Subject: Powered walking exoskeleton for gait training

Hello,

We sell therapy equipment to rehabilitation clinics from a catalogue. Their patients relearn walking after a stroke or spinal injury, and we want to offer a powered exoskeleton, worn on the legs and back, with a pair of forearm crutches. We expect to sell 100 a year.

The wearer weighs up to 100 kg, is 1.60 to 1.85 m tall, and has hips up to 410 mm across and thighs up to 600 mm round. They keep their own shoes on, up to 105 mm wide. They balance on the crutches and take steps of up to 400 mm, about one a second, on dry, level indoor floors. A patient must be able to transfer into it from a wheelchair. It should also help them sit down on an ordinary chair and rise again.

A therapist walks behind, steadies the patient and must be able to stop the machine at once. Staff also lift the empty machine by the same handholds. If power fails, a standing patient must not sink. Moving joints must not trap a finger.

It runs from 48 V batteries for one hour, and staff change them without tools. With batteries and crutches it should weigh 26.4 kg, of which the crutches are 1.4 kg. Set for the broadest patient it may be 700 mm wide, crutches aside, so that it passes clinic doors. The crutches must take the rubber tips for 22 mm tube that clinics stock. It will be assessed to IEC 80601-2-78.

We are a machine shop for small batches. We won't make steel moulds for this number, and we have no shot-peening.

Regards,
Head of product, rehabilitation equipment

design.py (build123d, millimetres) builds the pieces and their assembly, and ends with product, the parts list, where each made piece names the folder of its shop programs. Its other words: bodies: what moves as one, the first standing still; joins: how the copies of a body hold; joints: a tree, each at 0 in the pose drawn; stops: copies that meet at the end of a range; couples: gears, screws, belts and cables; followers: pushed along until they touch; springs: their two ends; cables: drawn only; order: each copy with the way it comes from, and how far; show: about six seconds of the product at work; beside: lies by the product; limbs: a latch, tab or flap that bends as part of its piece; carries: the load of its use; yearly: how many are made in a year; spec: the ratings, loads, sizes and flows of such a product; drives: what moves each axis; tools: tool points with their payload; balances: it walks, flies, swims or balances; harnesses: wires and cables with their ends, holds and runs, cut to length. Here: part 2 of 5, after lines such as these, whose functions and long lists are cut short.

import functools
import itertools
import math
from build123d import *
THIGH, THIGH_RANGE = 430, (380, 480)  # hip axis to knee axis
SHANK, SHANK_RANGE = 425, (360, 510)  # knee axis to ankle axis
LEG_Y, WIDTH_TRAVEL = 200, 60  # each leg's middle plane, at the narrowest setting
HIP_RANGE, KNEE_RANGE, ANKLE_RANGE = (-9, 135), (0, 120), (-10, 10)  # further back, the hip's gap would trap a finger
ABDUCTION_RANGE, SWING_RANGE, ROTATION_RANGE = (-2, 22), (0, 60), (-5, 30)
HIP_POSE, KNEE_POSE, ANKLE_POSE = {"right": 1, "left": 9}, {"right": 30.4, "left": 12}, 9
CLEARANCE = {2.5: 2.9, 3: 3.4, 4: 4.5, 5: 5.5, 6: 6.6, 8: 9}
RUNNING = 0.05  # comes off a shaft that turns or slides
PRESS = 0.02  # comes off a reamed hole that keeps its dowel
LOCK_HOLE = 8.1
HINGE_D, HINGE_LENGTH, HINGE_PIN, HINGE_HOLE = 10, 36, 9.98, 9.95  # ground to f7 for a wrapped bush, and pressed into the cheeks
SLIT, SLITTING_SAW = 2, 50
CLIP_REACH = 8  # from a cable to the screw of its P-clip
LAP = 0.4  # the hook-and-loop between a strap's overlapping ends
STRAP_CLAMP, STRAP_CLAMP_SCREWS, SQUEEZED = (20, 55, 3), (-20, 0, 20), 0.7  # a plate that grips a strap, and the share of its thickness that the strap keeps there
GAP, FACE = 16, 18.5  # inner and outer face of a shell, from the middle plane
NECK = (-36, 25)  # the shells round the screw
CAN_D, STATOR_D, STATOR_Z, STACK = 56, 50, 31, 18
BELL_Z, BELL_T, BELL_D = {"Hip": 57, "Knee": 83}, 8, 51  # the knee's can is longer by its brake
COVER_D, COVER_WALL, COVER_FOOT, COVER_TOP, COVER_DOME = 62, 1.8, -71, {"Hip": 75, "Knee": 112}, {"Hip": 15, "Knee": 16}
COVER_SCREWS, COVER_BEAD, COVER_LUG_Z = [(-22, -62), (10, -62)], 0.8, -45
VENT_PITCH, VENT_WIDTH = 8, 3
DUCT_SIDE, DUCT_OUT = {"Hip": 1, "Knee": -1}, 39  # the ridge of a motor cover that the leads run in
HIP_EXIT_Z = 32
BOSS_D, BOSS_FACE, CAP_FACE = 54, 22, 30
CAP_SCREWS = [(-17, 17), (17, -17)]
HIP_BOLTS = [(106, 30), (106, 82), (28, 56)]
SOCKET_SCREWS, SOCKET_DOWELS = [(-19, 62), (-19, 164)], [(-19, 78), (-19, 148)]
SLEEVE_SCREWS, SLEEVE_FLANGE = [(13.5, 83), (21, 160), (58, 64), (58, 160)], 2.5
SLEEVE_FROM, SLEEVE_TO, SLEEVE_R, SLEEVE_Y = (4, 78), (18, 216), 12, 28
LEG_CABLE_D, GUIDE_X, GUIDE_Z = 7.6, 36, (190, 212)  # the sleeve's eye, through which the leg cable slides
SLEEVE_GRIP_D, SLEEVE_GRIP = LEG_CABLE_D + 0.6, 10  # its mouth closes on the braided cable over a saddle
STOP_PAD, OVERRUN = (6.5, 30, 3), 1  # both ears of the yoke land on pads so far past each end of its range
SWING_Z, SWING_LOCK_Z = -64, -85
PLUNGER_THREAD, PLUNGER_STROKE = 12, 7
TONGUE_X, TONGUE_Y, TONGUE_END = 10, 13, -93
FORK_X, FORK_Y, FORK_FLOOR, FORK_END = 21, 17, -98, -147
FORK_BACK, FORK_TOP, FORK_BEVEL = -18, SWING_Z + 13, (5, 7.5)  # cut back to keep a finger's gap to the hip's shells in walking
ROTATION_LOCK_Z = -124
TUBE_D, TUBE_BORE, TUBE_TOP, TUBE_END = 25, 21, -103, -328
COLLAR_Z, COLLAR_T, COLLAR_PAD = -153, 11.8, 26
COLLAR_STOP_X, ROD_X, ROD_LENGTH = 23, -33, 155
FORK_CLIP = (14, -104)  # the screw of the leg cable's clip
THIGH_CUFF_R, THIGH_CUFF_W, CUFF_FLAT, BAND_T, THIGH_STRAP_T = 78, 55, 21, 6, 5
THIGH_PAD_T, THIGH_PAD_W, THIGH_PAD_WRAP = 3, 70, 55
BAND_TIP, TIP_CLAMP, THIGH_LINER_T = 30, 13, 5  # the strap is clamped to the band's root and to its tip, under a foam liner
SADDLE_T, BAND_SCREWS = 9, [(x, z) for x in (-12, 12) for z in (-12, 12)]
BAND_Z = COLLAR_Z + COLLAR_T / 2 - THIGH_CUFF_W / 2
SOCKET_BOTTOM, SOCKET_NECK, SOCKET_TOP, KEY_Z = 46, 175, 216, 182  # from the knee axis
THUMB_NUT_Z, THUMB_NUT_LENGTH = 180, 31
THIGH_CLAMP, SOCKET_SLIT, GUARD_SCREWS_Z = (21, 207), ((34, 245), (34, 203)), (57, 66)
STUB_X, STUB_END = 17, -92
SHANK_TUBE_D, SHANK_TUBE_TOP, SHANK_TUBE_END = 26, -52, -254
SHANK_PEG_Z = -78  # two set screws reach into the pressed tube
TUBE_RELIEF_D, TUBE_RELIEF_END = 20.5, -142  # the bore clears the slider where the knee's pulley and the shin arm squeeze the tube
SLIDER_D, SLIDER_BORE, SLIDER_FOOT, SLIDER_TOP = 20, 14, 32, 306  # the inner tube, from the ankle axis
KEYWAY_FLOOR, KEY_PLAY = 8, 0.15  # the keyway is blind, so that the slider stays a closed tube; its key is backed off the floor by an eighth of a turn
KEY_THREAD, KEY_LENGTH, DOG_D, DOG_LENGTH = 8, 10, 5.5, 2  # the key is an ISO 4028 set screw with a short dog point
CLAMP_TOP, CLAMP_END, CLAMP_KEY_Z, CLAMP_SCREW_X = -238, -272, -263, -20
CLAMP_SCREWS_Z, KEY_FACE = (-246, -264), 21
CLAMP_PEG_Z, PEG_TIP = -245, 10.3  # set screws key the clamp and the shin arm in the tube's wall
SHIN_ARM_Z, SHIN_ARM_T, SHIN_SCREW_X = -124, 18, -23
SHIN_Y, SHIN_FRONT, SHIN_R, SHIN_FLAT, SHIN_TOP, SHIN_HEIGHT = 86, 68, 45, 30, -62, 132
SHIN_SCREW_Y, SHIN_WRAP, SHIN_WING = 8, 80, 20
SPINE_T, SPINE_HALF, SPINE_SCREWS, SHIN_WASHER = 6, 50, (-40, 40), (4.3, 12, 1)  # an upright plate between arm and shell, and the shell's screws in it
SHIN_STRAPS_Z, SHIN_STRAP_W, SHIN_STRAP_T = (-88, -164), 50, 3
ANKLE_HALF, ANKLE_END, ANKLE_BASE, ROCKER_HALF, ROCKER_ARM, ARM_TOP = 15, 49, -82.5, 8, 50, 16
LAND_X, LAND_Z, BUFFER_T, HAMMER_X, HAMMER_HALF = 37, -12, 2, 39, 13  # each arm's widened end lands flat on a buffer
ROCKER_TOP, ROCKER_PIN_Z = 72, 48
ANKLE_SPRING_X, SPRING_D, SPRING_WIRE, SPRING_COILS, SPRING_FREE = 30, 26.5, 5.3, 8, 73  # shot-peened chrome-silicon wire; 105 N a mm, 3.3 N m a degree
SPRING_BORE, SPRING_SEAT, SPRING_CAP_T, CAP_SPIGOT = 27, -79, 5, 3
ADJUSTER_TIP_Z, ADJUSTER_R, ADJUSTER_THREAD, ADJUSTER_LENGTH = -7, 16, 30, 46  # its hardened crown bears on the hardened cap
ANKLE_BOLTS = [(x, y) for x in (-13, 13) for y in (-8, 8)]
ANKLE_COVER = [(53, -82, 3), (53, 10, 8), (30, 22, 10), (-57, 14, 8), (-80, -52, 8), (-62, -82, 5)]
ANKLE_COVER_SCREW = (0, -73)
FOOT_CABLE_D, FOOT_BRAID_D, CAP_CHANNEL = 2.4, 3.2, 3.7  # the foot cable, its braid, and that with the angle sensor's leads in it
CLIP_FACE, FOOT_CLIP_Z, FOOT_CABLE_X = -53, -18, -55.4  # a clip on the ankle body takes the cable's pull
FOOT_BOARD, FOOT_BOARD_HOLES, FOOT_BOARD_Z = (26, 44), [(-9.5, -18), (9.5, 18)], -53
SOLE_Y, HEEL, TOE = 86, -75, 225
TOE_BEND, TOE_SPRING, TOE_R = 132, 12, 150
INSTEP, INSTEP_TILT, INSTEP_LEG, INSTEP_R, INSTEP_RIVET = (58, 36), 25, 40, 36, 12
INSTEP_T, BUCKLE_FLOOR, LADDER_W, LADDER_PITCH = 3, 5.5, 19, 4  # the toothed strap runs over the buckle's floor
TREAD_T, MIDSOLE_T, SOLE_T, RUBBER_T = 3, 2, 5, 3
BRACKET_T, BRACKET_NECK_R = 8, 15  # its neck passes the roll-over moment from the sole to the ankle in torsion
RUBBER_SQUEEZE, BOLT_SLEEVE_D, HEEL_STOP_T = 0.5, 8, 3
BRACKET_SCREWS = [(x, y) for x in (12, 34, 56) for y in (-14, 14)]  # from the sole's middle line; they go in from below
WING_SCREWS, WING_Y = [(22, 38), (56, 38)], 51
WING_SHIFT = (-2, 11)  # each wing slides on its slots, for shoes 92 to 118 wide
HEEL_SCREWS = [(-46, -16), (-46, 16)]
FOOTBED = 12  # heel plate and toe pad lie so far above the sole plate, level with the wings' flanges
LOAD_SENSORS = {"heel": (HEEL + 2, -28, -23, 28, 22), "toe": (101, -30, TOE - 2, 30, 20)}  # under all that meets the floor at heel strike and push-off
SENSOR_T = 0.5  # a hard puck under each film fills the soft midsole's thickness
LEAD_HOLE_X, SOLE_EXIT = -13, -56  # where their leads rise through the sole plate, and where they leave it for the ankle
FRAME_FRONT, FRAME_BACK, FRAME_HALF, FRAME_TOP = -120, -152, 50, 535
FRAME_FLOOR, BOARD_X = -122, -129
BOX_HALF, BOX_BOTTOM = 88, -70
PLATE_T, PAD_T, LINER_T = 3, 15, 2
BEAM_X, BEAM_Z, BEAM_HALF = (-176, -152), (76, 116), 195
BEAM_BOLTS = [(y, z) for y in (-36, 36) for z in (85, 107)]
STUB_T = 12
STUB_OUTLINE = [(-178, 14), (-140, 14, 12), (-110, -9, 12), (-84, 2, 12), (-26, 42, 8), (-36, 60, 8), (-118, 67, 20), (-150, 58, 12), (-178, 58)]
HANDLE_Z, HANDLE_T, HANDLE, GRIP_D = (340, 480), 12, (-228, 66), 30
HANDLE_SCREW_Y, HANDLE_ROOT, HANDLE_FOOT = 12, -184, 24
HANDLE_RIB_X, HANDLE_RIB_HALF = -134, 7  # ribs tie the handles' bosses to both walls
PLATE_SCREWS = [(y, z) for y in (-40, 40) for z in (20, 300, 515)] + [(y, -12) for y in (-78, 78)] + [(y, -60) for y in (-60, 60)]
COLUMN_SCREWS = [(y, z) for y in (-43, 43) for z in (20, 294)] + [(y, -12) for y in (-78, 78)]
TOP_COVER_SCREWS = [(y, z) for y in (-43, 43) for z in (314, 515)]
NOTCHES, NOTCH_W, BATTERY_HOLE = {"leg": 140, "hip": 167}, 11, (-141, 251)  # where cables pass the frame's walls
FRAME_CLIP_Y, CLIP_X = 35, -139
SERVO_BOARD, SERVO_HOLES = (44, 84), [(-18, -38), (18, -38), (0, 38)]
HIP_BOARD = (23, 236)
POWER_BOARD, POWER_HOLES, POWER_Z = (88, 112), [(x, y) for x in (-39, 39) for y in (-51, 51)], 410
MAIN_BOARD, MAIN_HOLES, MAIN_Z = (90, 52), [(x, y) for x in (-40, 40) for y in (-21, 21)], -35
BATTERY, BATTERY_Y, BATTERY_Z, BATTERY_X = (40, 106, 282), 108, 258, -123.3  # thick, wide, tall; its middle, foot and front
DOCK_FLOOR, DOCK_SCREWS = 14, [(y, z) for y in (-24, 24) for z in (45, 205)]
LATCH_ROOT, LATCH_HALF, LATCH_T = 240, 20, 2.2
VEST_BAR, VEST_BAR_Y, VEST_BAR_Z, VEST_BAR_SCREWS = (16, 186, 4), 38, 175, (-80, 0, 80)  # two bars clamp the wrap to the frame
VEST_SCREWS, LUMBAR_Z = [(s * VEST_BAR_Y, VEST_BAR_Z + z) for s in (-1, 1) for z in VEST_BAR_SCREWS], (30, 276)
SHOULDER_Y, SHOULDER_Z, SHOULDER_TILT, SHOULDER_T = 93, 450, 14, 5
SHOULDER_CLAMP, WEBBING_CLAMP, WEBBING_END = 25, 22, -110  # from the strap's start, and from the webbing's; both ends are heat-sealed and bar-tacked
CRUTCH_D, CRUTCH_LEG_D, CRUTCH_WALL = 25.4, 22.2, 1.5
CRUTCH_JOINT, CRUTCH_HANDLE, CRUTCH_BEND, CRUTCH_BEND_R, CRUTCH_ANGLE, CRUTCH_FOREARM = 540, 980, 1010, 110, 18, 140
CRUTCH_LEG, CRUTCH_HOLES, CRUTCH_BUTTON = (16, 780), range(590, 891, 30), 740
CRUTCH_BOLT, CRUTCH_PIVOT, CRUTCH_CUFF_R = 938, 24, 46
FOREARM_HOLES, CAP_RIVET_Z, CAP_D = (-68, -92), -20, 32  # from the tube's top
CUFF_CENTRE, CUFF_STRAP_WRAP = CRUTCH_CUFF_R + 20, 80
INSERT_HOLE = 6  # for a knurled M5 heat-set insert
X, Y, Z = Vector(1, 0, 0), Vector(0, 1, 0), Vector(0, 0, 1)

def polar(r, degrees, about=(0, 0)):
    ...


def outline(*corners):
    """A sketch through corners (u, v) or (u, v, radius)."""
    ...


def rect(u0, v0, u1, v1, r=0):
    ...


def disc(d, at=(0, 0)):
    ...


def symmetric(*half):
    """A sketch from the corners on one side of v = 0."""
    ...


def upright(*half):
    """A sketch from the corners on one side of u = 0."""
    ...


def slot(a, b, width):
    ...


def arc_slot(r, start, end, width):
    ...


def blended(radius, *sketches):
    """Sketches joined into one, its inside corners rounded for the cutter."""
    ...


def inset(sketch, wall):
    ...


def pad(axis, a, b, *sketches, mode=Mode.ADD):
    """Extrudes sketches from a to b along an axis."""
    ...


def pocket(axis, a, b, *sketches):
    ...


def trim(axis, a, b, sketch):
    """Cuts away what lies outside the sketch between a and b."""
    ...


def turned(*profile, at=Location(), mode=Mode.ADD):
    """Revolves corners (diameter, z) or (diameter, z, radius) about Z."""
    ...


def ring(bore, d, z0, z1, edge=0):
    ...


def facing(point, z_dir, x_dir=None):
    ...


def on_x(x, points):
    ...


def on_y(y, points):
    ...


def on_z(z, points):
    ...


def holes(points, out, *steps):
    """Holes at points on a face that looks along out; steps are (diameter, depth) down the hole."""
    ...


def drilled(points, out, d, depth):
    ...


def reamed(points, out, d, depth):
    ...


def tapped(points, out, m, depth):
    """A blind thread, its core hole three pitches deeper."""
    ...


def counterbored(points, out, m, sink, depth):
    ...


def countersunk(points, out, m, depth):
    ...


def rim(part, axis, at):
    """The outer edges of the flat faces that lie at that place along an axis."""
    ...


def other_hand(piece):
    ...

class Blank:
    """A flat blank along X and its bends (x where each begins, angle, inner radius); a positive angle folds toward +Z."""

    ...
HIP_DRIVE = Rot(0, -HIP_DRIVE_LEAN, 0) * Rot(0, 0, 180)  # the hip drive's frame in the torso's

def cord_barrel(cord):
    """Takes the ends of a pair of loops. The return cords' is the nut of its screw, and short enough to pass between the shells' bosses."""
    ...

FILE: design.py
def make_return_barrel():
    return cord_barrel("return")


def make_hinge_pin():
    with BuildPart() as part:
        ring(0, HINGE_PIN, -HINGE_LENGTH / 2, HINGE_LENGTH / 2, 0.8)
    return part.part


def blank_stop_pad():
    return Blank(rect(-STOP_PAD[0] / 2, -STOP_PAD[1] / 2, STOP_PAD[0] / 2, STOP_PAD[1] / 2, 1), STOP_PAD[2])


def make_stop_pad():
    return blank_stop_pad().formed()


@functools.cache
def motor_cover(kind):
    """The +Y half of a vented motor cover: a barrel that tapers into a square sleeve round the shells' neck."""
    top, wall, side, screw_z = COVER_TOP[kind], COVER_WALL, DUCT_SIDE[kind], BELL_Z[kind] + BELL_T / 2
    duct_foot, duct_top = (COVER_FOOT, top - 5) if kind == "Knee" else (HIP_EXIT_Z - 12, top - 1)
    sleeve_end = COVER_D / 2 - 1.4 if kind == "Knee" else NECK[1] + 0.5
    duct = lambda w, past: outline((side * 10, duct_foot + past), (side * (DUCT_OUT - w), duct_foot + past), (side * (DUCT_OUT - w), duct_top - w, 14 - w), (side * 10, duct_top - w))
    barrel = lambda w: [(0, COVER_FOOT + 2), (38 - 2 * w, COVER_FOOT + 2), (COVER_D - 2 * w, -24, 120), (COVER_D - 0.4 - 2 * w, top - w, COVER_DOME[kind] - w), (0, top - w)]
    square = rect(NECK[0] - 2.6, -FACE - 2.5, sleeve_end + 2, FACE + 2.5, 3)
    with BuildPart() as part:
        turned(*barrel(0), at=Rot(0, 0, -90))
        pad("z", COVER_FOOT, 6, square)
        loft([Plane.XY.offset(6) * square, Plane.XY.offset(13) * rect(-22, -14, 22, 14, 3)])  # its corners run out into the barrel
        if kind == "Knee":
            pad("z", COVER_FOOT, COVER_FOOT + 3, *(inset(square, -COVER_BEAD) & rect(15, -30, 40, 30)).faces())
            pad("x", sleeve_end - 6, sleeve_end - 1, Pos(FACE + 2.5, COVER_LUG_Z) * symmetric((0, 8), (3, 1.5, 1)))
        pad("y", -8, 8, duct(0, 0))
        turned(*barrel(wall), at=Rot(0, 0, -90), mode=Mode.SUBTRACT)
        pocket("z", COVER_FOOT, 4.2, rect(NECK[0] - 0.5, -FACE, sleeve_end, FACE))
        pocket("y", -6, 6, duct(wall, 0 if kind == "Knee" else wall))
        pocket("y", -40, 0, rect(-50, -80, 50, 130))
        pocket("y", 0, FACE, rect(-45, COVER_FOOT, NECK[0], COVER_FOOT + 4.5))  # clears the neck's root
        pad("y", CAN_D / 2, COVER_D / 2 - 1, disc(9, (0, screw_z)))
        countersunk([(0, COVER_D / 2, screw_z)], Y, 3, 4)
        drilled(on_y(FACE + 2.5, COVER_SCREWS), Y, CLEARANCE[2.5], 3)
        long_vents = [slot((a, z), (b, z), VENT_WIDTH) for z in range(13, int(screw_z) - 10, VENT_PITCH)[:8] for a, b in ((-5, 25), (-21, -12))]
        top_vents = [slot((-21, screw_z + z), (-12, screw_z + z), VENT_WIDTH) for z in (-VENT_PITCH, 0, VENT_PITCH) if kind == "Knee"]
        short_vents = [slot((-4, z), (15 + z / 8, z), VENT_WIDTH) for z in range(-34, -9, VENT_PITCH)]
        pocket("y", 10, 40, *long_vents, *top_vents)
        pocket("y", FACE, 40, *short_vents)
        if kind == "Hip":
            drilled([(DUCT_OUT, 0, HIP_EXIT_Z)], X, 8, 3)
    return part.part


def make_hip_motor_cover_left():
    return motor_cover("Hip")


def make_hip_motor_cover_right():
    return other_hand(motor_cover("Hip"))


def make_knee_motor_cover_left():
    return motor_cover("Knee")


def make_knee_motor_cover_right():
    return other_hand(motor_cover("Knee"))


def make_sensor_cap():
    """Carries a joint's angle sensor over the pivot's magnet; the two channels along X grip the leads."""
    height = CAP_FACE - BOSS_FACE
    with BuildPart() as part:
        turned((0, 0), (BOSS_D + 2, 0), (BOSS_D + 2, height, 4), (0, height))
        pocket("z", 0, 5, disc(20.2))
        pocket("z", 0, 6, rect(8, -5, 22, 5), rect(-22, -4, -14, 4), arc_slot(16, 10, 350, 6))
        pocket("z", 0, CAP_CHANNEL, *[rect(s * 21, -CAP_CHANNEL / 2, s * 30, CAP_CHANNEL / 2) for s in (-1, 1)])
        counterbored([(0, s * math.hypot(*CAP_SCREWS[0]), height) for s in (-1, 1)], Z, 2.5, 3.4, height)
    return part.part


SLEEVE_RUN = Vector(SLEEVE_TO[0] - SLEEVE_FROM[0], 0, SLEEVE_TO[1] - SLEEVE_FROM[1])


@functools.cache
def make_cable_sleeve_right():
    """Guides the leg cable into its loop, takes it in from below, and covers the window over the knee's servo board."""
    run, along = SLEEVE_RUN, facing((SLEEVE_FROM[0], -SLEEVE_Y, SLEEVE_FROM[1]), SLEEVE_RUN, X)
    flange, eye = FACE + SLEEVE_FLANGE, (GUIDE_X, -SLEEVE_Y - 1)
    arch = lambda r, foot: along * upright((r, foot), (r, -r, r - 0.01))
    with BuildPart() as part:
        extrude(arch(SLEEVE_R, SLEEVE_Y - FACE), run.length, dir=run)
        trim("x", -30, 60, outline((0, 60), (0, 222), (-FACE - 2, 222), (-SLEEVE_Y - SLEEVE_R - 1, 196, 25), (-SLEEVE_Y - SLEEVE_R - 1, 60)))
        pad("y", -flange, -FACE, rect(9, 59, 67, 165, 5))
        pad("z", 59, 92, outline((17, -FACE), (33, -FACE), (32, -FACE - 6.5, 3), (18, -FACE - 6.5, 3)))
        loft([Plane.XZ.offset(flange) * rect(10, 86, 56, 156, 6), Plane.XZ.offset(FACE + 9.5) * rect(12, 90, 50, 150, 6)])
        pad("z", *GUIDE_Z, disc(19, eye))
        loft([Plane.XZ.offset(FACE) * rect(12, 88, 55, 154, 5), Plane.XZ.offset(FACE + 7.7) * rect(13, 91.5, 49, 148.5, 5)], mode=Mode.SUBTRACT)
        for start, length in ((SLEEVE_GRIP, 66), (88, 22)):
            extrude(Pos(run.normalized() * start) * arch(SLEEVE_R - 2, SLEEVE_Y), length, dir=run, mode=Mode.SUBTRACT)
        extrude(along * slot((0, 0), (0, SLEEVE_Y), SLEEVE_GRIP_D), SLEEVE_GRIP + 1, dir=run, mode=Mode.SUBTRACT)  # open toward the shell, so that it goes on over the laid cable
        pocket("z", 58, 94, rect(20, -FACE - 5, 30, -FACE))  # for the sensor's and the foot's leads
        pocket("z", *GUIDE_Z, disc(14, eye), Pos(*eye) * rect(-3.5, 0, 3.5, 12))
        drilled(on_y(-45, [THIGH_CLAMP]), -Y, 7, 30)  # the key reaches the thigh's clamp screw
        drilled(on_y(-45, SLEEVE_SCREWS), -Y, CLEARANCE[2.5], 30)
        pocket("y", -45, -flange, *[Pos(*p) * symmetric((-2.8, 2.8, 2.7), (3.8, 2.8)) for p in SLEEVE_SCREWS])  # scallops for the screws' heads, open to the front
    return part.part


def make_cable_sleeve_left():
    return other_hand(make_cable_sleeve_right())


def make_cable_saddle():
    """The inner half of the sleeve's grip. Origin: on the cable's axis, Y toward the shell."""
    with BuildPart() as part:
        pad("z", 0, SLEEVE_GRIP, upright((SLEEVE_GRIP_D / 2 - 0.3, 2.8), (SLEEVE_GRIP_D / 2 - 0.3, SLEEVE_Y - FACE)))
        pocket("z", 0, SLEEVE_GRIP, disc(SLEEVE_GRIP_D))
    return part.part


# ---- Thigh
@functools.cache
def make_thigh_fork_right():
    """Swings out on the hip pulley's tongue; its outer wall is the stop both ways. The thigh tube turns in its bore."""
    wall_top = SWING_Z - TONGUE_Y * math.tan(math.radians(SWING_RANGE[1] / 2))
    with BuildPart() as part:
        pad("x", FORK_BACK, FORK_X, upright((FORK_Y, FORK_END), (FORK_Y, wall_top, 6), (12, FORK_TOP, 11)))
        pocket("y", -FORK_Y, FORK_Y, Pos(FORK_BACK, FORK_TOP) * outline((0, 0), (FORK_BEVEL[0], 0), (0, -FORK_BEVEL[1])))
        pad("y", -8, 8, outline((0, FORK_END), (COLLAR_STOP_X + 6, FORK_END), (COLLAR_STOP_X + 6, FORK_END + 18, 4), (0, FORK_END + 18)))
        pocket("y", -TONGUE_Y, FORK_Y, upright((TONGUE_X + 0.1, FORK_FLOOR, 4.5), (TONGUE_X + 0.1, 0)))
        pocket("y", -FORK_Y, 0, rect(-TONGUE_X - 0.1, wall_top, TONGUE_X + 0.1, 0))
        pocket("y", -FORK_Y, 0, *[slot((s * (TONGUE_X - 3.1), wall_top), (s * (TONGUE_X - 3.1), 0), 6.4) for s in (-1, 1)])  # the cutter runs out beside the stop
        reamed([(FORK_X, 0, SWING_Z)], X, HINGE_HOLE, 2 * FORK_X)
        drilled([(FORK_X, 0, SWING_LOCK_Z)], X, PLUNGER_THREAD, FORK_X)
        reamed([(0, 0, FORK_END)], -Z, TUBE_D + 3, TUBE_TOP + 1 - FORK_END)
        reamed([(0, -FORK_Y, ROTATION_LOCK_Z)], -Y, LOCK_HOLE, 2 * FORK_Y)
        tapped([(COLLAR_STOP_X, 0, FORK_END)], -Z, 5, 11)
        tapped(on_y(-FORK_Y, [FORK_CLIP]), -Y, 4, 7)
    return part.part


def make_thigh_fork_left():
    return other_hand(make_thigh_fork_right())


def make_thigh_tube():
    with BuildPart() as part:
        ring(TUBE_BORE, TUBE_D - RUNNING, TUBE_END, TUBE_TOP, 0.8)
        drilled([(0, TUBE_D / 2, ROTATION_LOCK_Z)], Y, LOCK_HOLE, TUBE_D)
        drilled([(0, TUBE_D / 2, COLLAR_Z)], Y, 5, TUBE_D)
        pocket("y", -TUBE_D, TUBE_D, slot(*[(0, KEY_Z - length) for length in THIGH_RANGE], 6.1))
    return part.part


@functools.cache
def make_thigh_collar_right():
    """Pinned on the thigh tube. Its slot ends the thigh's rotation; it carries the length rod, and the band on a saddle of the band's full height."""
    low, high = COLLAR_Z - COLLAR_T / 2, COLLAR_Z + COLLAR_T / 2
    with BuildPart() as part:
        pad("z", low, high, outline((ROD_X - 8, -8, 7), (-8, -18, 16), (28, -22, 10), (34, 12, 12), (24, COLLAR_PAD, 5), (-20, COLLAR_PAD, 2), (-20, 10, 6.5), (ROD_X - 8, 8, 7)))
        pad("z", high - THIGH_CUFF_W, low, rect(-20, COLLAR_PAD - SADDLE_T, 20, COLLAR_PAD, 2))
        pocket("z", low, high, arc_slot(COLLAR_STOP_X, *ROTATION_RANGE, 6.1))
        reamed([(0, 0, high)], Z, TUBE_D, COLLAR_T)
        drilled([(ROD_X, 0, high)], Z, 8, COLLAR_T)
        reamed([(0, COLLAR_PAD, COLLAR_Z)], Y, 5 - PRESS, 50)
        drilled([(x, COLLAR_PAD, BAND_Z + z) for x, z in BAND_SCREWS], Y, 5, SADDLE_T)
    return part.part


def make_thigh_collar_left():
    return other_hand(make_thigh_collar_right())


@functools.cache
def make_thigh_socket_left():
    neck = blended(5, disc(2 * GAP), rect(ROD_X - 9, -9, 0, 9, 8), rect(0, -8, THIGH_CLAMP[0] + 6, 8, 2))
    with BuildPart() as part:
        pad("y", -GAP, GAP, outline((-25, SOCKET_BOTTOM + 6), (0, SOCKET_BOTTOM), (GAP, SOCKET_BOTTOM), (GAP, SOCKET_NECK), (-25, SOCKET_NECK)))
        pad("z", SOCKET_NECK - 5, SOCKET_TOP, neck)
        pocket("y", -GAP, GAP, rect(-60, 100, -25, SOCKET_NECK, 4))
        pocket("y", -GAP, GAP, rect(-60, THUMB_NUT_Z - 0.1, -17, THUMB_NUT_Z + THUMB_NUT_LENGTH + 0.1, 4), rect(GAP, 160, 40, THIGH_CLAMP[1] - 8, 4), rect(-9, 68, 30, 140, 7))
        reamed([(0, 0, SOCKET_TOP)], Z, TUBE_D, SOCKET_TOP - SOCKET_BOTTOM)
        pocket("y", -SLIT / 2, SLIT / 2, slot(*SOCKET_SLIT, SLITTING_SAW))
        drilled([(ROD_X, 0, SOCKET_TOP)], Z, CLEARANCE[8], 50)
        drilled(on_y(8, [THIGH_CLAMP]), Y, CLEARANCE[5], 8)
        drilled(on_y(0, [THIGH_CLAMP]), Y, 5, 8)
        drilled([(0, GAP, KEY_Z)], Y, 6 - PRESS, 2 * GAP)
        reamed(on_y(GAP, SOCKET_DOWELS), Y, 6 - PRESS, 2 * GAP)
        tapped([(-25, 0, z) for z in GUARD_SCREWS_Z], -X, 3, 7)
        for s in (-1, 1):
            tapped(on_y(s * GAP, SOCKET_SCREWS), Y * s, 5, 11)
    return part.part


def make_thigh_socket_right():
    return other_hand(make_thigh_socket_left())


def make_thumb_nut():
    with BuildPart() as part:
        turned((8, 0), (14, 0), (14, 21), (21, 21), (22, 21.5), (22, THUMB_NUT_LENGTH - 0.5), (21, THUMB_NUT_LENGTH), (8, THUMB_NUT_LENGTH))
    return part.part


def make_rod_guard():
    low, high = GUARD_SCREWS_Z
    with BuildPart() as part:
        pad("z", high + 5, SOCKET_NECK - 4.5, symmetric((-25, 8), (ROD_X - 8, 8, 7.9)))
        pad("x", -28, -25, upright((8, low - 5, 4), (8, high + 6)))
        drilled([(ROD_X, 0, SOCKET_NECK)], Z, 11, SOCKET_NECK - high - 7)
        drilled([(-28, 0, z) for z in GUARD_SCREWS_Z], -X, CLEARANCE[3], 3)
    return part.part


def blank_thigh_band():
    """An open hook from the collar round the back of the thigh, which a thigh of any width enters from the front."""
    return Blank.strip(BAND_T, THIGH_CUFF_W, 2 * CUFF_FLAT, (90, THIGH_CUFF_R), BAND_TIP, corner=5)


def band_seats():
    """The places of the strap's two clamps on the band's inner face."""
    blank = blank_thigh_band()
    return [blank.by(along).inverse() * Pos(0, 0, BAND_T) for along in (CUFF_FLAT, blank.length - BAND_TIP + TIP_CLAMP)]


def make_thigh_band():
    with BuildPart() as part:
        add(blank_thigh_band().formed())
        countersunk([(CUFF_FLAT + u, v, BAND_T) for u, v in BAND_SCREWS], Z, 5, BAND_T)
        for seat in band_seats():
            drilled([(seat * Pos(0, v)).position for v in STRAP_CLAMP_SCREWS], Plane(seat).z_dir, 4, BAND_T)
    return part.part


def blank_strap_clamp():
    along, across, t = STRAP_CLAMP
    return Blank(rect(-along / 2, -across / 2, along / 2, across / 2, 5), t)


def make_strap_clamp():
    with BuildPart() as part:
        add(blank_strap_clamp().formed())
        countersunk([(0, v, STRAP_CLAMP[2]) for v in STRAP_CLAMP_SCREWS], Z, 4, STRAP_CLAMP[2])
    return part.part


def clamp_holes(*places):
    """A strap's holes for the screws of clamps at these places along it."""
    return [disc(CLEARANCE[4], (along, v)) for along in places for v in STRAP_CLAMP_SCREWS]


def blank_thigh_strap():
    """Padded webbing, clamped inside the band, that closes round the thigh. Its ends overlap by 200, and still by 60 on a thigh of 680 round."""
    t, back, step, tip = THIGH_STRAP_T, THIGH_CUFF_R - THIGH_STRAP_T, (THIGH_STRAP_T + LAP) / 2, 2 * TIP_CLAMP
    blank = Blank.strip(t, THIGH_CUFF_W + 6, 36, (180, back - step), 2 * CUFF_FLAT, (90, back), tip, (90, back - tip), 2 * CUFF_FLAT + tip, (120, back + step), 15, corner=14)
    return blank.pierced(*clamp_holes(blank.bends[1][0] - CUFF_FLAT, blank.bends[2][0] - TIP_CLAMP))


def make_thigh_strap():
    return blank_thigh_strap().formed()


def blank_thigh_pad():
    """A flap inside the strap, on the front of the thigh."""
    return Blank.strip(THIGH_PAD_T, THIGH_PAD_W, 9, (THIGH_PAD_WRAP, blank_thigh_strap().bends[0][2] - THIGH_PAD_T), 9, corner=8)


def make_thigh_pad():
    return blank_thigh_pad().formed()


def blank_thigh_liner():
    """Keeps the strap's two clamps off the thigh."""
    return Blank.strip(THIGH_LINER_T, THIGH_CUFF_W + 6, CUFF_FLAT + STRAP_CLAMP[0] / 2 + 1.5, (90, THIGH_CUFF_R - THIGH_STRAP_T - THIGH_LINER_T), 2 * TIP_CLAMP, corner=5)


def make_thigh_liner():
    return blank_thigh_liner().formed()


# ---- Shank
def make_shank_tube():
    with BuildPart() as part:
        turned((SLIDER_D, SHANK_TUBE_END), (SHANK_TUBE_D - 1, SHANK_TUBE_END), (SHANK_TUBE_D - 0.03, SHANK_TUBE_END + 0.5), (SHANK_TUBE_D - 0.03, STUB_END - 1),
               (SHANK_TUBE_D + 0.04, STUB_END), (SHANK_TUBE_D + 0.04, SHANK_TUBE_TOP - 1), (SHANK_TUBE_D - 1, SHANK_TUBE_TOP), (TUBE_RELIEF_D, SHANK_TUBE_TOP),
               (TUBE_RELIEF_D, TUBE_RELIEF_END), (SLIDER_D, TUBE_RELIEF_END - 0.1))
        drilled([(STUB_X, 0, SHANK_PEG_Z)], X, 4.1, 2 * STUB_X)
        drilled([(0, STUB_X, SHIN_ARM_Z)], Y, 6.1, 2 * STUB_X)
        drilled([(STUB_X, 0, CLAMP_PEG_Z)], X, 5.1, STUB_X)
    return part.part


def clamp_slit(x, levels, m):
    """A slit behind the tube, with a screw across it at each level."""
    pocket("x", -40, 0, rect(-SLIT / 2, -400, SLIT / 2, 400))
    drilled([(x, 9, z) for z in levels], Y, CLEARANCE[m], 9)
    drilled([(x, 0, z) for z in levels], Y, m, 9)


def make_shank_clamp():
    with BuildPart() as part:
        pad("z", CLAMP_END, CLAMP_TOP, blended(4.5, disc(33), rect(CLAMP_SCREW_X - 6, -9, 0, 9, 2), rect(0, -6, KEY_FACE, 6, 2)))
        reamed([(0, 0, CLAMP_TOP)], Z, SHANK_TUBE_D, CLAMP_TOP - SHANK_TUBE_END)
        drilled([(0, 0, CLAMP_TOP)], Z, SLIDER_D, CLAMP_TOP - CLAMP_END)
        clamp_slit(CLAMP_SCREW_X, CLAMP_SCREWS_Z, 5)
        drilled([(KEY_FACE, 0, CLAMP_PEG_Z)], X, 5, 14)
        drilled([(KEY_FACE, 0, CLAMP_KEY_Z)], X, KEY_THREAD, 14)
    return part.part


def make_shank_slider():
    with BuildPart() as part:
        ring(SLIDER_BORE, SLIDER_D - RUNNING, SLIDER_FOOT, SLIDER_TOP, 0.8)
        drilled([(0, SLIDER_D / 2, ROCKER_PIN_Z)], Y, 6, SLIDER_D)
        pocket("x", KEYWAY_FLOOR, SLIDER_D, slot(*[(0, length + CLAMP_KEY_Z) for length in SHANK_RANGE], DOG_D + 0.1))
    return part.part

def make_shin_arm():
    """Reaches from the shank tube round to the front of the shin. Turned over for the left leg."""
    half, seat, end = SHIN_ARM_T / 2, SHIN_FRONT + SPINE_T, SHIN_Y + 20
    front = seat + 12
    arm = outline((0, -12), (front, -12, 60), (front, end, 5), (seat, end, 5), (seat, 5, 42), (0, 5))
    with BuildPart() as part:
        pad("z", -half, half, blended(4, disc(36), arm, rect(SHIN_SCREW_X - 8, -9, 0, 9, 3.5)))
        fillet(rim(part, Axis.Z, half) + rim(part, Axis.Z, -half), 3)
        reamed([(0, 0, half)], Z, SHANK_TUBE_D, SHIN_ARM_T)
        clamp_slit(SHIN_SCREW_X, [0], 6)
        drilled([(0, 18, 0)], Y, 6, 36)
        drilled([(front, SHIN_Y + s * SHIN_SCREW_Y, 0) for s in (-1, 1)], X, 5, 12)
    return part.part


def blank_shin_spine():
    """Backs the shell over both straps' levels; the straps go round it too."""
    return Blank(rect(-SHIN_FLAT / 2, -SPINE_HALF, SHIN_FLAT / 2, SPINE_HALF, 12), SPINE_T)


def make_shin_spine():
    with BuildPart() as part:
        add(blank_shin_spine().formed())
        countersunk([(s * SHIN_SCREW_Y, 0, SPINE_T) for s in (-1, 1)], Z, 5, SPINE_T)
        drilled([(0, z, SPINE_T) for z in SPINE_SCREWS], Z, 4, SPINE_T)
    return part.part


def spine_holes(blank, d):
    return blank.pierced(*[disc(d, (blank.length / 2, SHIN_ARM_Z + z - SHIN_TOP + SHIN_HEIGHT / 2)) for z in SPINE_SCREWS])


def shin_layer(t, height, outer_radius, wing, corner):
    return Blank.strip(t, height, wing, (SHIN_WRAP, outer_radius - t), SHIN_FLAT, (SHIN_WRAP, outer_radius - t), wing, corner=corner)


def blank_shin_shell():
    return spine_holes(shin_layer(4, SHIN_HEIGHT, SHIN_R, SHIN_WING, 12), CLEARANCE[4])


def make_shin_shell():
    return blank_shin_shell().formed()


def blank_shin_pad():
    return spine_holes(shin_layer(10, SHIN_HEIGHT + 8, SHIN_R - 4, SHIN_WING, 12), SHIN_WASHER[1] + 1)


def make_shin_pad():
    return blank_shin_pad().formed()


CALF_FLAT = 12
CALF_R = (SHIN_FLAT / 2 + polar(SHIN_R, SHIN_WRAP)[1] + polar(SHIN_WING, SHIN_WRAP)[0] - CALF_FLAT / 2) / polar(1, SHIN_WRAP)[1]


def blank_shin_strap():
    """Goes from the back of the calf round the shin shell and its spine and back, and on over its own start by 120."""
    turn, step, edge = 180 - SHIN_WRAP, SHIN_STRAP_T + LAP, 12
    lift = math.degrees(math.acos((SHIN_R - edge) / (SHIN_R - edge + SPINE_T)))
    shin = [SHIN_WING, (SHIN_WRAP - lift, SHIN_R), polar(SHIN_R - edge + SPINE_T, lift)[1], (lift, edge)]
    under = CALF_R - step / (1 + polar(1, SHIN_WRAP)[0])
    back = CALF_FLAT + polar(CALF_R - under, SHIN_WRAP)[1]
    return Blank.strip(SHIN_STRAP_T, SHIN_STRAP_W, back, (turn, under), *shin, SHIN_FLAT, *shin[::-1], (turn, CALF_R), back, (turn, under + step), 13, corner=12)


def make_shin_strap():
    return blank_shin_strap().formed()


# ---- Ankle and foot
def make_ankle_rocker():
    tilt = math.radians(ANKLE_RANGE[1])
    under = lambda x: (LAND_Z + BUFFER_T + x * math.sin(tilt)) / math.cos(tilt)  # this slope lies level at the end of the range
    arms = upright((13, -13, 5), (13, under(HAMMER_X), 4), (HAMMER_X, under(HAMMER_X)), (ROCKER_ARM, under(ROCKER_ARM)), (ROCKER_ARM - 2, 9, 3), (HAMMER_X, ARM_TOP, 4), (13, ARM_TOP, 8), (13, 26))
    with BuildPart() as part:
        pad("y", -HAMMER_HALF, HAMMER_HALF, arms)
        for s in (-1, 1):
            pocket("y", s * ROCKER_HALF, s * HAMMER_HALF, rect(-HAMMER_X, -20, HAMMER_X, 26))
        pad("z", 26, ROCKER_TOP, rect(-13, -13, 13, 13, 10))
        reamed([(0, 0, ROCKER_TOP)], Z, SLIDER_D, ROCKER_TOP - SLIDER_FOOT)
        reamed([(0, ROCKER_HALF, 0)], Y, HINGE_D + 2, 2 * ROCKER_HALF)
        drilled([(0, 13, ROCKER_PIN_Z)], Y, 6 - PRESS, 26)
        drilled([(s * ANKLE_SPRING_X, 0, ARM_TOP) for s in (-1, 1)], Z, 8, 22)
    return part.part


def make_ankle_body():
    top = [(ANKLE_END, 0), (12, 16, 14), (-12, 16, 14), (-ANKLE_END, 0), (CLIP_FACE, 0)]
    clip_seat = [(CLIP_FACE, FOOT_CLIP_Z - 6), (-ANKLE_END, FOOT_CLIP_Z - 10, 6)]
    with BuildPart() as part:
        pad("y", -ANKLE_HALF, ANKLE_HALF, outline((ANKLE_END, ANKLE_BASE), *top, *clip_seat, (-ANKLE_END, ANKLE_BASE)))
        pocket("y", -ANKLE_HALF, ANKLE_HALF, rect(-14.5, -67, 14.5, -20, 6))
        pocket("z", LAND_Z, 20, rect(-60, -ROCKER_HALF - 0.1, 60, ROCKER_HALF + 0.1), *[rect(s * LAND_X, -20, s * 60, 20) for s in (-1, 1)])
        pocket("z", -15, 20, rect(-ANKLE_SPRING_X, -ROCKER_HALF - 0.1, ANKLE_SPRING_X, ROCKER_HALF + 0.1))
        drilled([(s * ANKLE_SPRING_X, 0, 20) for s in (-1, 1)], Z, SPRING_BORE, 20 - SPRING_SEAT)
        reamed([(0, ANKLE_HALF, 0)], Y, HINGE_HOLE, 2 * ANKLE_HALF)
        tapped(on_z(ANKLE_BASE, ANKLE_BOLTS), -Z, 6, 11)
        tapped([(-ANKLE_END, -u, FOOT_BOARD_Z + v) for u, v in FOOT_BOARD_HOLES], -X, 2.5, 4.2)
        tapped([(CLIP_FACE, FOOT_CABLE_D / 2 + CLIP_REACH, FOOT_CLIP_Z)], -X, 4, 7)
        for s in (-1, 1):
            tapped(on_y(s * ANKLE_HALF, [ANKLE_COVER_SCREW]), Y * s, 3, 7)
    return part.part


def blank_ankle_buffer():
    """Of fabric-reinforced rubber. Origin: under the ankle's axis."""
    return Blank(rect(LAND_X + 0.5, 0.5 - ANKLE_HALF, ANKLE_END, ANKLE_HALF - 0.5, 1), BUFFER_T).pierced(disc(SPRING_BORE + 0.4, (ANKLE_SPRING_X, 0)))


def make_ankle_buffer():
    return blank_ankle_buffer().formed()


def make_ankle_adjuster():
    """A crowned M8 screw that sets a spring's preload and the ankle's resting angle. Origin: its tip."""
    knob, top = ADJUSTER_THREAD + 3, ADJUSTER_LENGTH
    with BuildPart() as part:
        turned((0, 0), (8, 0), (8, ADJUSTER_THREAD), (6.2, ADJUSTER_THREAD), (6.2, knob), (21, knob), (22, knob + 0.5), (22, top - 0.5), (21, top), (0, top))
        revolve(Plane.XZ * (rect(0, -1, 5, 3) - disc(2 * ADJUSTER_R, (0, ADJUSTER_R))), Axis.Z, mode=Mode.SUBTRACT)
    return part.part


def make_spring_cap():
    d, spigot = SPRING_BORE - 0.3, SPRING_D - 2 * SPRING_WIRE - 1
    with BuildPart() as part:
        turned((0, -CAP_SPIGOT), (spigot - 2, -CAP_SPIGOT), (spigot, 1 - CAP_SPIGOT), (spigot, 0, 0.5), (d - 1, 0), (d, 0.5), (d, SPRING_CAP_T - 0.5), (d - 1, SPRING_CAP_T), (0, SPRING_CAP_T))
    return part.part


def spring_length(s, angle=ANKLE_POSE):
    """Fitted length of the spring ahead of (1) or behind (-1) the ankle."""
    return (Rot(0, angle, 0) * Pos(s * ANKLE_SPRING_X, 0, ADJUSTER_TIP_Z + ADJUSTER_R)).position.Z - ADJUSTER_R - SPRING_CAP_T - SPRING_SEAT


def ankle_spring(s):
    with BuildPart() as part:
        ring(SPRING_D - 2 * SPRING_WIRE, SPRING_D, 0, spring_length(s))
    return part.part


def make_toe_spring():
    return ankle_spring(1)


def make_heel_spring():
    return ankle_spring(-1)


@functools.cache
def make_ankle_cover_left():
    side, face = outline(*ANKLE_COVER), ANKLE_HALF + 3
    with BuildPart() as part:
        pad("y", 0, face, side)
        chamfer(rim(part, Axis.Y, face), 2)
        pocket("y", 0, ANKLE_HALF, inset(side, 2))
        pocket("y", 0, ANKLE_HALF, rect(-ANKLE_END - 0.5, -90, ANKLE_END + 0.5, 0), rect(-ROCKER_ARM - 1, 0, ROCKER_ARM + 1, 40))
        pocket("z", 0, 30, disc(FOOT_BRAID_D, (FOOT_CABLE_X, 0)))  # the halves close on the foot cable's braid
        pocket("y", 0, 2.5, rect(-60, -90, -ANKLE_END, -70))  # for the load sensors' leads
        drilled([(0, face, 0)], Y, HINGE_D + 0.3, 3)
        countersunk(on_y(face, [ANKLE_COVER_SCREW]), Y, 3, 3)
    return part.part


def make_ankle_cover_right():
    return other_hand(make_ankle_cover_left())


def blank_ankle_rubber():
    return Blank(rect(-36, -ANKLE_HALF, 46, ANKLE_HALF, 3), RUBBER_T).pierced(*[disc(BOLT_SLEEVE_D + 0.3, p) for p in ANKLE_BOLTS])


def make_ankle_rubber():
    return blank_ankle_rubber().formed()


WING_RIVET = polar(INSTEP_RIVET, 90 - INSTEP_TILT, INSTEP)
WING_HOLES = [(x, s * y) for x, y in WING_SCREWS for s in (-1, 1)]


def blank_foot_bracket(s):
    """Joins the ankle to the sole; s is 1 where the sole lies toward +Y."""
    corners = [(-38, -17, 5), (50, -17, 5), (70, 26, 10), (70, SOLE_Y + 48, 5), (-2, SOLE_Y + 48, 5), (-2, 38, BRACKET_NECK_R), (-38, 24, 10)]
    return Blank(outline(*[(x, s * y, r) for x, y, r in corners]), BRACKET_T)


def foot_bracket(s):
    with BuildPart() as part:
        add(blank_foot_bracket(s).formed())
        drilled(on_z(BRACKET_T, ANKLE_BOLTS), Z, BOLT_SLEEVE_D + 0.3, BRACKET_T)
        drilled([(x, s * SOLE_Y + y, BRACKET_T) for x, y in BRACKET_SCREWS], Z, 5, BRACKET_T)
        drilled([(x, s * SOLE_Y + y, BRACKET_T) for x, y in WING_HOLES], Z, 4, BRACKET_T)
    return part.part


def make_foot_bracket_right():
    return foot_bracket(1)


def make_foot_bracket_left():
    return foot_bracket(-1)


def toe_bend(t, below):
    return [(TOE_BEND, TOE_SPRING, TOE_R - below - t)]


def sole_layer(t, below, heel=HEEL):
    """A layer of the sole that lies so far above the floor; all layers turn up together at the toe."""
    back = [(HEEL, 42, 34), (20, 50, 100), (90, 55, 100)] if heel == HEEL else [(heel, 55, 3)]
    return Blank(symmetric(*back, (185, 55, 45), (TOE, 30, 30)), t, toe_bend(t, below))


def blank_tread():
    return sole_layer(TREAD_T, 0)


def make_tread():
    return blank_tread().formed()


def blank_midsole():
    """Soft foam that seals the sole's edge and leaves the load to the pucks. The sensors' leads lie between its two windows."""
    channel = rect(LOAD_SENSORS["heel"][2] - 1, -4, LOAD_SENSORS["toe"][0] + 1, 4)
    return sole_layer(MIDSOLE_T, TREAD_T).pierced(*[inset(rect(*zone), -0.3) for zone in LOAD_SENSORS.values()], channel)


def make_midsole():
    return blank_midsole().formed()


def sensor_layer(zone, t, below):
    return Blank(rect(*LOAD_SENSORS[zone]), t, toe_bend(t, below) if zone == "toe" else ())


def blank_puck(zone):
    return sensor_layer(zone, MIDSOLE_T - SENSOR_T, TREAD_T)


def make_heel_puck():
    return blank_puck("heel").formed()


def make_toe_puck():
    return blank_puck("toe").formed()


def load_sensor(zone):
    return sensor_layer(zone, SENSOR_T, TREAD_T + MIDSOLE_T - SENSOR_T).formed()


def blank_sole_plate():
    return sole_layer(SOLE_T, TREAD_T + MIDSOLE_T).pierced(disc(8, (LEAD_HOLE_X, 0)))


def make_sole_plate():
    with BuildPart() as part:
        add(blank_sole_plate().formed())
        countersunk(on_z(0, BRACKET_SCREWS), -Z, 5, SOLE_T)
        drilled(on_z(SOLE_T, HEEL_SCREWS), Z, 3, SOLE_T)
    return part.part


@functools.cache
def make_lead_guard_right():
    """Lies on the sole plate, packs the heel stop up to the footbed's level, and takes the sensors' leads out to the ankle. Sealant fills its channel."""
    high, bend, end = FOOTBED - HEEL_STOP_T, (SOLE_EXIT, -46), (SOLE_EXIT, -SOLE_Y)
    with BuildPart() as part:
        pad("z", 0, high, symmetric((-4, 46, 4), (HEEL + 1, 41, 33)))
        pad("z", 0, BRACKET_T, slot((LEAD_HOLE_X, 0), bend, 16), slot(bend, end, 16))
        pocket("z", 1.2, BRACKET_T - 1.2, slot((LEAD_HOLE_X, 0), bend, 5), slot(bend, end, 5))
        pocket("z", 1.2, high, slot((LEAD_HOLE_X, 0), (LEAD_HOLE_X + 0.75 * (SOLE_EXIT - LEAD_HOLE_X), 0.75 * bend[1]), 5), slot((SOLE_EXIT, 10 - SOLE_Y), end, 5))
        drilled([(LEAD_HOLE_X, 0, high)], Z, 6.6, high)
        drilled(on_z(high, HEEL_SCREWS), Z, CLEARANCE[3], high)
        pocket("z", 0, high, rect(-38, 8, -10, 38, 5), rect(-68, -9, -36, 5, 5), outline((-10, -12, 2), (-10, -39, 4), (-35, -39, 2)))  # to save weight
    return part.part


def make_lead_guard_left():
    return other_hand(make_lead_guard_right())


def blank_toe_pad():
    """Of firm soling foam, level with the heel stop."""
    return sole_layer(FOOTBED, TREAD_T + MIDSOLE_T + SOLE_T, heel=72)


def make_toe_pad():
    return blank_toe_pad().formed()


def blank_heel_stop():
    """Lies on the lead guard from the bracket backward and turns up behind the shoe."""
    plate = symmetric((4, 44, 4), (62, 38, 16), (62, 19, 2), (125, 19, 8))
    return Blank(plate, HEEL_STOP_T, [(-HEEL - 4, 90, 8)])


def make_heel_stop():
    with BuildPart() as part:
        add(blank_heel_stop().formed())
        countersunk([(-x, y, HEEL_STOP_T) for x, y in HEEL_SCREWS], Z, 3, HEEL_STOP_T)
    return part.part


@functools.cache
def make_binding_wing_left():
    with BuildPart() as part:
        pad("y", WING_Y - 3, WING_Y, outline((10, 0), (68, 0), (76, 22, 12), (112, 40, 14), (84, 84, 30), (36, 72, 24), (10, 30, 20)))
        pad("x", 10, 68, outline((19, 0), (WING_Y, 0), (WING_Y, 12), (WING_Y - 3, 12), (WING_Y - 3, 4, 4), (19, 4, 2)))
        for x, y in WING_SCREWS:
            ends = [y - shift for shift in WING_SHIFT]
            countersunk([(x, end, 4) for end in ends], Z, 4, 4)
            pocket("y", *ends, Pos(x, 0) * upright((2.1, 0), (2.1, 1.62), (4.48, 4)))
        drilled(on_y(WING_Y, [WING_RIVET]), Y, 4.2, 3)
    return part.part


def make_binding_wing_right():
    return other_hand(make_binding_wing_left())


def blank_instep_strap():
    """From the inner wing over the instep; it carries the buckle and ends as a pad under the toothed strap."""
    blank = Blank.strip(INSTEP_T, 38, INSTEP_LEG, (90, INSTEP_R), 2 * (WING_Y - INSTEP_R), (40, INSTEP_R), 9, corner=8)
    blank.crown = blank.bends[1][0] - WING_Y + INSTEP_R
    return blank.pierced(disc(CLEARANCE[4], (blank.crown, 0)), disc(4.2, (INSTEP_RIVET, 0)))


def make_instep_strap():
    return blank_instep_strap().formed()


# ---- Crutches
CRUTCH_TOP = Pos(-CRUTCH_BEND_R, 0, CRUTCH_BEND) * Rot(0, -CRUTCH_ANGLE, 0) * Pos(CRUTCH_BEND_R, 0, CRUTCH_FOREARM)


def make_crutch_tube():
    section = Pos(0, 0, CRUTCH_BEND) * Face(disc(CRUTCH_D).outer_wire(), [disc(CRUTCH_D - 2 * CRUTCH_WALL).outer_wire()])
    with BuildPart() as part:
        extrude(section, CRUTCH_BEND - CRUTCH_JOINT, dir=-Z)
        revolve(section, Axis((-CRUTCH_BEND_R, 0, CRUTCH_BEND), -Y), CRUTCH_ANGLE)
        turned((CRUTCH_D - 2 * CRUTCH_WALL, 0), (CRUTCH_D, 0), (CRUTCH_D, -CRUTCH_FOREARM), (CRUTCH_D - 2 * CRUTCH_WALL, -CRUTCH_FOREARM), at=CRUTCH_TOP)
        drilled([(0, 15, z) for z in CRUTCH_HOLES], Y, 6.2, 30)
        drilled([(0, 15, CRUTCH_BOLT)], Y, CLEARANCE[5], 30)
        for d, levels in ((6.2, FOREARM_HOLES), (4.2, [CAP_RIVET_Z])):
            drilled([(CRUTCH_TOP * Pos(0, 15, z)).position for z in levels], Y, d, 30)
    return part.part


def make_crutch_leg():
    with BuildPart() as part:
        ring(CRUTCH_LEG_D - 2 * CRUTCH_WALL, CRUTCH_LEG_D, *CRUTCH_LEG)
        drilled([(0, 15, CRUTCH_BUTTON)], Y, 6.2, 30)
    return part.part


def make_crutch_collar():
    with BuildPart() as part:
        turned((CRUTCH_LEG_D + 0.3, -8), (27, -8), (31, -2), (31, 15), (29, 16), (CRUTCH_D + 0.2, 16), (CRUTCH_D + 0.2, 0), (CRUTCH_LEG_D + 0.3, 0))
    return part.part


def make_crutch_handle():
    bolt = CRUTCH_BOLT - CRUTCH_HANDLE
    with BuildPart() as part:
        turned((0, -56), (33, -56), (38, -20, 40), (38, 18, 10), (32, 26), (0, 26), at=Rot(0, 0, 180))
        turned((0, 0), (34, 0), (34, 22), (36, 22), (36, 30), (30, 30), (29, 42, 60), (34, 85, 150), (30, 122), (0, 122), at=facing((0, 0, 0), X, Y))
        pad("x", 122, 150, rect(-19, -24, 19, 17, 7))  # the end block
        chamfer(rim(part, Axis.X, 150), 3)
        pocket("x", 149, 150, rect(-20, -4.5, 20, -3.5))
        for s in (-1, 1):
            pocket("y", s * 18, s * 19, rect(122, -4.5, 150, -3.5), disc(10, (135, 4)))  # its seam and thumb rest
        pad("x", 10, 122, rect(-8, -22, 8, -8, 2))  # the rib under the grip
        pad("y", -19, 19, disc(15, (0, bolt)))
        drilled([(0, 0, 26)], Z, CRUTCH_D + 0.3, 90)
        holes([(0, 20, bolt)], Y, (11, 0), (11, 4), (CLEARANCE[5], 4), (CLEARANCE[5], 20))
        drilled([(0, -19, bolt)], -Y, INSERT_HOLE, 8)
    return part.part


def make_crutch_cap():
    bore = CRUTCH_D + 0.1
    with BuildPart() as part:
        turned((bore, -58), (29, -58), (29, -40), (28, -39), (28, -36), (CAP_D, -36), (CAP_D, 6, 4), (0, 6), (0, 0), (bore, 0))
        pad("y", -8, 8, rect(-9, 2, 9, CRUTCH_PIVOT))
        turned((0, -11), (30, -11, 8), (30, 11, 8), (0, 11), at=facing((0, 0, CRUTCH_PIVOT), Y, Z))
        pocket("y", -5, 5, rect(-20, 8, 20, 50))
        holes([(0, 11, CRUTCH_PIVOT)], Y, (11, 0), (11, 1.5), (CLEARANCE[5], 1.5), (CLEARANCE[5], 22))
        drilled([(0, -11, CRUTCH_PIVOT)], -Y, INSERT_HOLE, 8)
        drilled([(0, CAP_D / 2, CAP_RIVET_Z)], Y, 4.2, CAP_D)
    return part.part


def make_crutch_cuff():
    """An open ring round the forearm; the cap's ears pinch it, so that it stays as it is set. Origin: its pivot."""
    with BuildPart() as part:
        pad("z", -14, 26, Pos(CUFF_CENTRE, 0) * arc_slot(CRUTCH_CUFF_R, 16, 344, 4))
        pad("y", -5, 5, outline((-11, -11, 10), (20, -11), (20, 22), (-11, 11, 10)))
        drilled([(0, 5, 0)], Y, 5, 10)
    return part.part


def blank_cuff_strap():
    """Hook-and-loop, across the cuff's opening."""
    return Blank.strip(2, 36, 4, (CUFF_STRAP_WRAP, CRUTCH_CUFF_R + 2), 4, corner=3)


def make_cuff_strap():
    return blank_cuff_strap().formed()


# ---- Torso
PLATE_FRONT = FRAME_FRONT + PLATE_T
SHOULDERS = [Pos(s * SHOULDER_Y, SHOULDER_Z) * Rot(0, 0, 90 + s * SHOULDER_TILT) for s in (-1, 1)]  # each strap's start, on the back plate
STRAP_SCREWS = [tuple((at * Pos(u, v)).position)[:2] for at in SHOULDERS for u in (SHOULDER_CLAMP, WEBBING_END - WEBBING_CLAMP) for v in STRAP_CLAMP_SCREWS]
HIP_BOARD_HOLES = [(s * HIP_BOARD[0] + u, HIP_BOARD[1] + v) for s in (-1, 1) for u, v in SERVO_HOLES]
POWER_BOARD_HOLES = [(u, POWER_Z + v) for u, v in POWER_HOLES]
MAIN_BOARD_HOLES = [(u, MAIN_Z + v) for u, v in MAIN_HOLES]
HANDLE_SCREWS = [(s * HANDLE_SCREW_Y, z) for s in (-1, 1) for z in HANDLE_Z]
FRAME_CLIPS = {"leg": NOTCHES["leg"] - 13, "hip": NOTCHES["hip"] + 11}  # the screws of the cable clips
STUB_BOLTS = [((HIP_DRIVE * Pos(x, 0, z)).position.X, (HIP_DRIVE * Pos(x, 0, z)).position.Z) for x, z in HIP_BOLTS]
STUB_FACE = LEG_Y - FACE - STUB_T
STUB_TOP = [Vector(corner[0], 0, corner[1]) for corner in (STUB_OUTLINE[6], STUB_OUTLINE[5])]  # its top edge, from the back
STUB_ALONG = (STUB_TOP[1] - STUB_TOP[0]).normalized()
STUB_UP = STUB_ALONG.cross(Y)


def wall_boss(at, toward, wall, r=3):
    """A boss that grows out of a wall, which lies that far off at that angle."""
    return Pos(*at) * Rot(0, 0, toward) * symmetric((wall + 1, r + 5.6), (wall, r + 5.6), (wall, r, 5.5), (-r, r, r - 0.1))


def make_back_frame():
    inner = FRAME_HALF - 3
    land = lambda y, z0, z1: [(inner, z0, 5.5), (y, z0, 4), (y, z1, 4), (inner, z1, 5.5)]
    rib_end = [(FRAME_HALF, HANDLE_RIB_HALF + 3.3), (inner, HANDLE_RIB_HALF + 3.3), (inner, HANDLE_RIB_HALF, 3.2)]
    bay = upright((20, -5), (20, 3, 2), (34, 3, 5.5), (34, 28, 4), (inner, 28, 5.5), *land(28, *BEAM_Z), *land(34, 286, 322), (inner, 507, 5.5), (34, 507, 4), (34, FRAME_TOP - 3, 5.5))
    with BuildPart() as part:
        pad("x", FRAME_BACK, FRAME_FRONT, upright((FRAME_HALF, 0), (FRAME_HALF, FRAME_TOP, 10)))
        pocket("x", FRAME_BACK, FRAME_FLOOR, bay)
        pad("x", FRAME_BACK, FRAME_FLOOR, *[rect(-HANDLE_FOOT, z - HANDLE_RIB_HALF, HANDLE_FOOT, z + HANDLE_RIB_HALF, 4) for z in HANDLE_Z])
        pad("x", HANDLE_RIB_X, FRAME_FLOOR, *[Pos(0, z) * symmetric(*rib_end, *[(-c[0], *c[1:]) for c in rib_end[::-1]]) for z in HANDLE_Z])
        pad("x", BOARD_X, FRAME_FLOOR, *[disc(6, p) for p in HIP_BOARD_HOLES if 10 < abs(p[0]) < 30], slot((-5, HIP_BOARD_HOLES[0][1]), (5, HIP_BOARD_HOLES[0][1]), 6))
        for y, z in HIP_BOARD_HOLES + POWER_BOARD_HOLES:
            if abs(y) > 30:
                pad("x", BOARD_X, FRAME_FLOOR, wall_boss((y, z), 180 * (y < 0), inner - abs(y)))
        for s in (-1, 1):
            pad("x", BOARD_X + 2, FRAME_FLOOR, wall_boss((s * VEST_BAR_Y, VEST_BAR_Z + VEST_BAR_SCREWS[-1]), 180 * (s < 0), inner - VEST_BAR_Y, 5))
            pad("x", CLIP_X, FRAME_FLOOR, rect(s * 28, BEAM_Z[1] - 6, s * FRAME_HALF, FRAME_CLIPS["leg"]), outline(*[(s * c[0], *c[1:]) for c in ((28, 120), (28, 183.5, 4), (inner, 183.5, 5.5), (inner, 189.2), (FRAME_HALF, 189.2), (FRAME_HALF, 120))]))
            pocket("y", s * inner, s * FRAME_HALF, *[slot((CLIP_X - NOTCH_W / 2 - 0.5, z), (FRAME_BACK, z), NOTCH_W) for z in NOTCHES.values()])
            drilled(on_y(s * FRAME_HALF, [BATTERY_HOLE]), Y * s, 8, FRAME_HALF - inner)
            tapped([(CLIP_X, s * FRAME_CLIP_Y, z) for z in FRAME_CLIPS.values()], -X, 4, 8)
        tapped(on_x(FRAME_BACK, BEAM_BOLTS), -X, 6, 15)
        tapped(on_x(FRAME_BACK, HANDLE_SCREWS), -X, 5, 15)
        tapped(on_x(FRAME_BACK, [p for p in COLUMN_SCREWS + TOP_COVER_SCREWS if p[1] > 0]), -X, 3, 8)
        drilled(on_x(BOARD_X, HIP_BOARD_HOLES + POWER_BOARD_HOLES), -X, 2.5, 9)
        tapped(on_x(FRAME_FRONT, [p for p in PLATE_SCREWS if p[1] > 0]), X, 4, 9)
        tapped(on_x(FRAME_FRONT, VEST_SCREWS), X, 4, 7.5)
    return part.part


BOX_OUTLINE = [(BOX_HALF - 20, BOX_BOTTOM, 8), (BOX_HALF, BOX_BOTTOM + 30, 10), (BOX_HALF, -0.3, 5)]


def make_processor_box():
    with BuildPart() as part:
        pad("x", FRAME_BACK, FRAME_FRONT, upright(*BOX_OUTLINE))
        pocket("x", FRAME_BACK, FRAME_FLOOR, upright((54.5, -67, 5.5), (54.5, -52, 5), (76, -52, 6), (85, -39, 6), (85, -20, 5.5), (70, -20, 5), (70, -3, 5.5), (20, -3, 2), (20, 5)))
        pad("x", BOARD_X, FRAME_FLOOR, *[wall_boss((y, z), math.copysign(90, z - MAIN_Z), 11) for y, z in MAIN_BOARD_HOLES])
        drilled(on_x(BOARD_X, MAIN_BOARD_HOLES), -X, 2.5, 9)
        tapped(on_x(FRAME_BACK, [p for p in COLUMN_SCREWS if p[1] < 0]), -X, 3, 8)
        tapped(on_x(FRAME_FRONT, [p for p in PLATE_SCREWS if p[1] < 0]), X, 4, 9)
    return part.part


BACK_OUTLINE = [(92, 246, 20), (164, 280, 15)]


def blank_back_plate():
    latch, half = BATTERY_Z + LATCH_ROOT, LATCH_HALF + 3
    plate = upright((66, BOX_BOTTOM, 8), (86, -40, 10), (92, 60, 50), *BACK_OUTLINE, (164, 515, 15), (BATTERY_Y + half, 515, 3), (BATTERY_Y + half, latch, 3), (BATTERY_Y - half, latch, 3), (BATTERY_Y - half, 530, 10))
    windows = [rect(s * y0, z0, s * y1, z1, 10) for s in (-1, 1) for y0, z0, y1, z1 in ((64, 344, 150, 446), (55, 70, 79, 250))]
    return Blank(plate, PLATE_T).pierced(rect(-28, 40, 28, 280, 15), rect(-28, 320, 28, 490, 15), *windows, *[disc(CLEARANCE[4], p) for p in VEST_SCREWS])


def make_back_plate():
    with BuildPart() as part:
        add(blank_back_plate().formed())
        countersunk(on_z(PLATE_T, PLATE_SCREWS), Z, 4, PLATE_T)
        drilled([(s * BATTERY_Y + y, BATTERY_Z + z, PLATE_T) for s in (-1, 1) for y, z in DOCK_SCREWS], Z, 3, PLATE_T)
        drilled(on_z(PLATE_T, STRAP_SCREWS), Z, 4, PLATE_T)
    return part.part
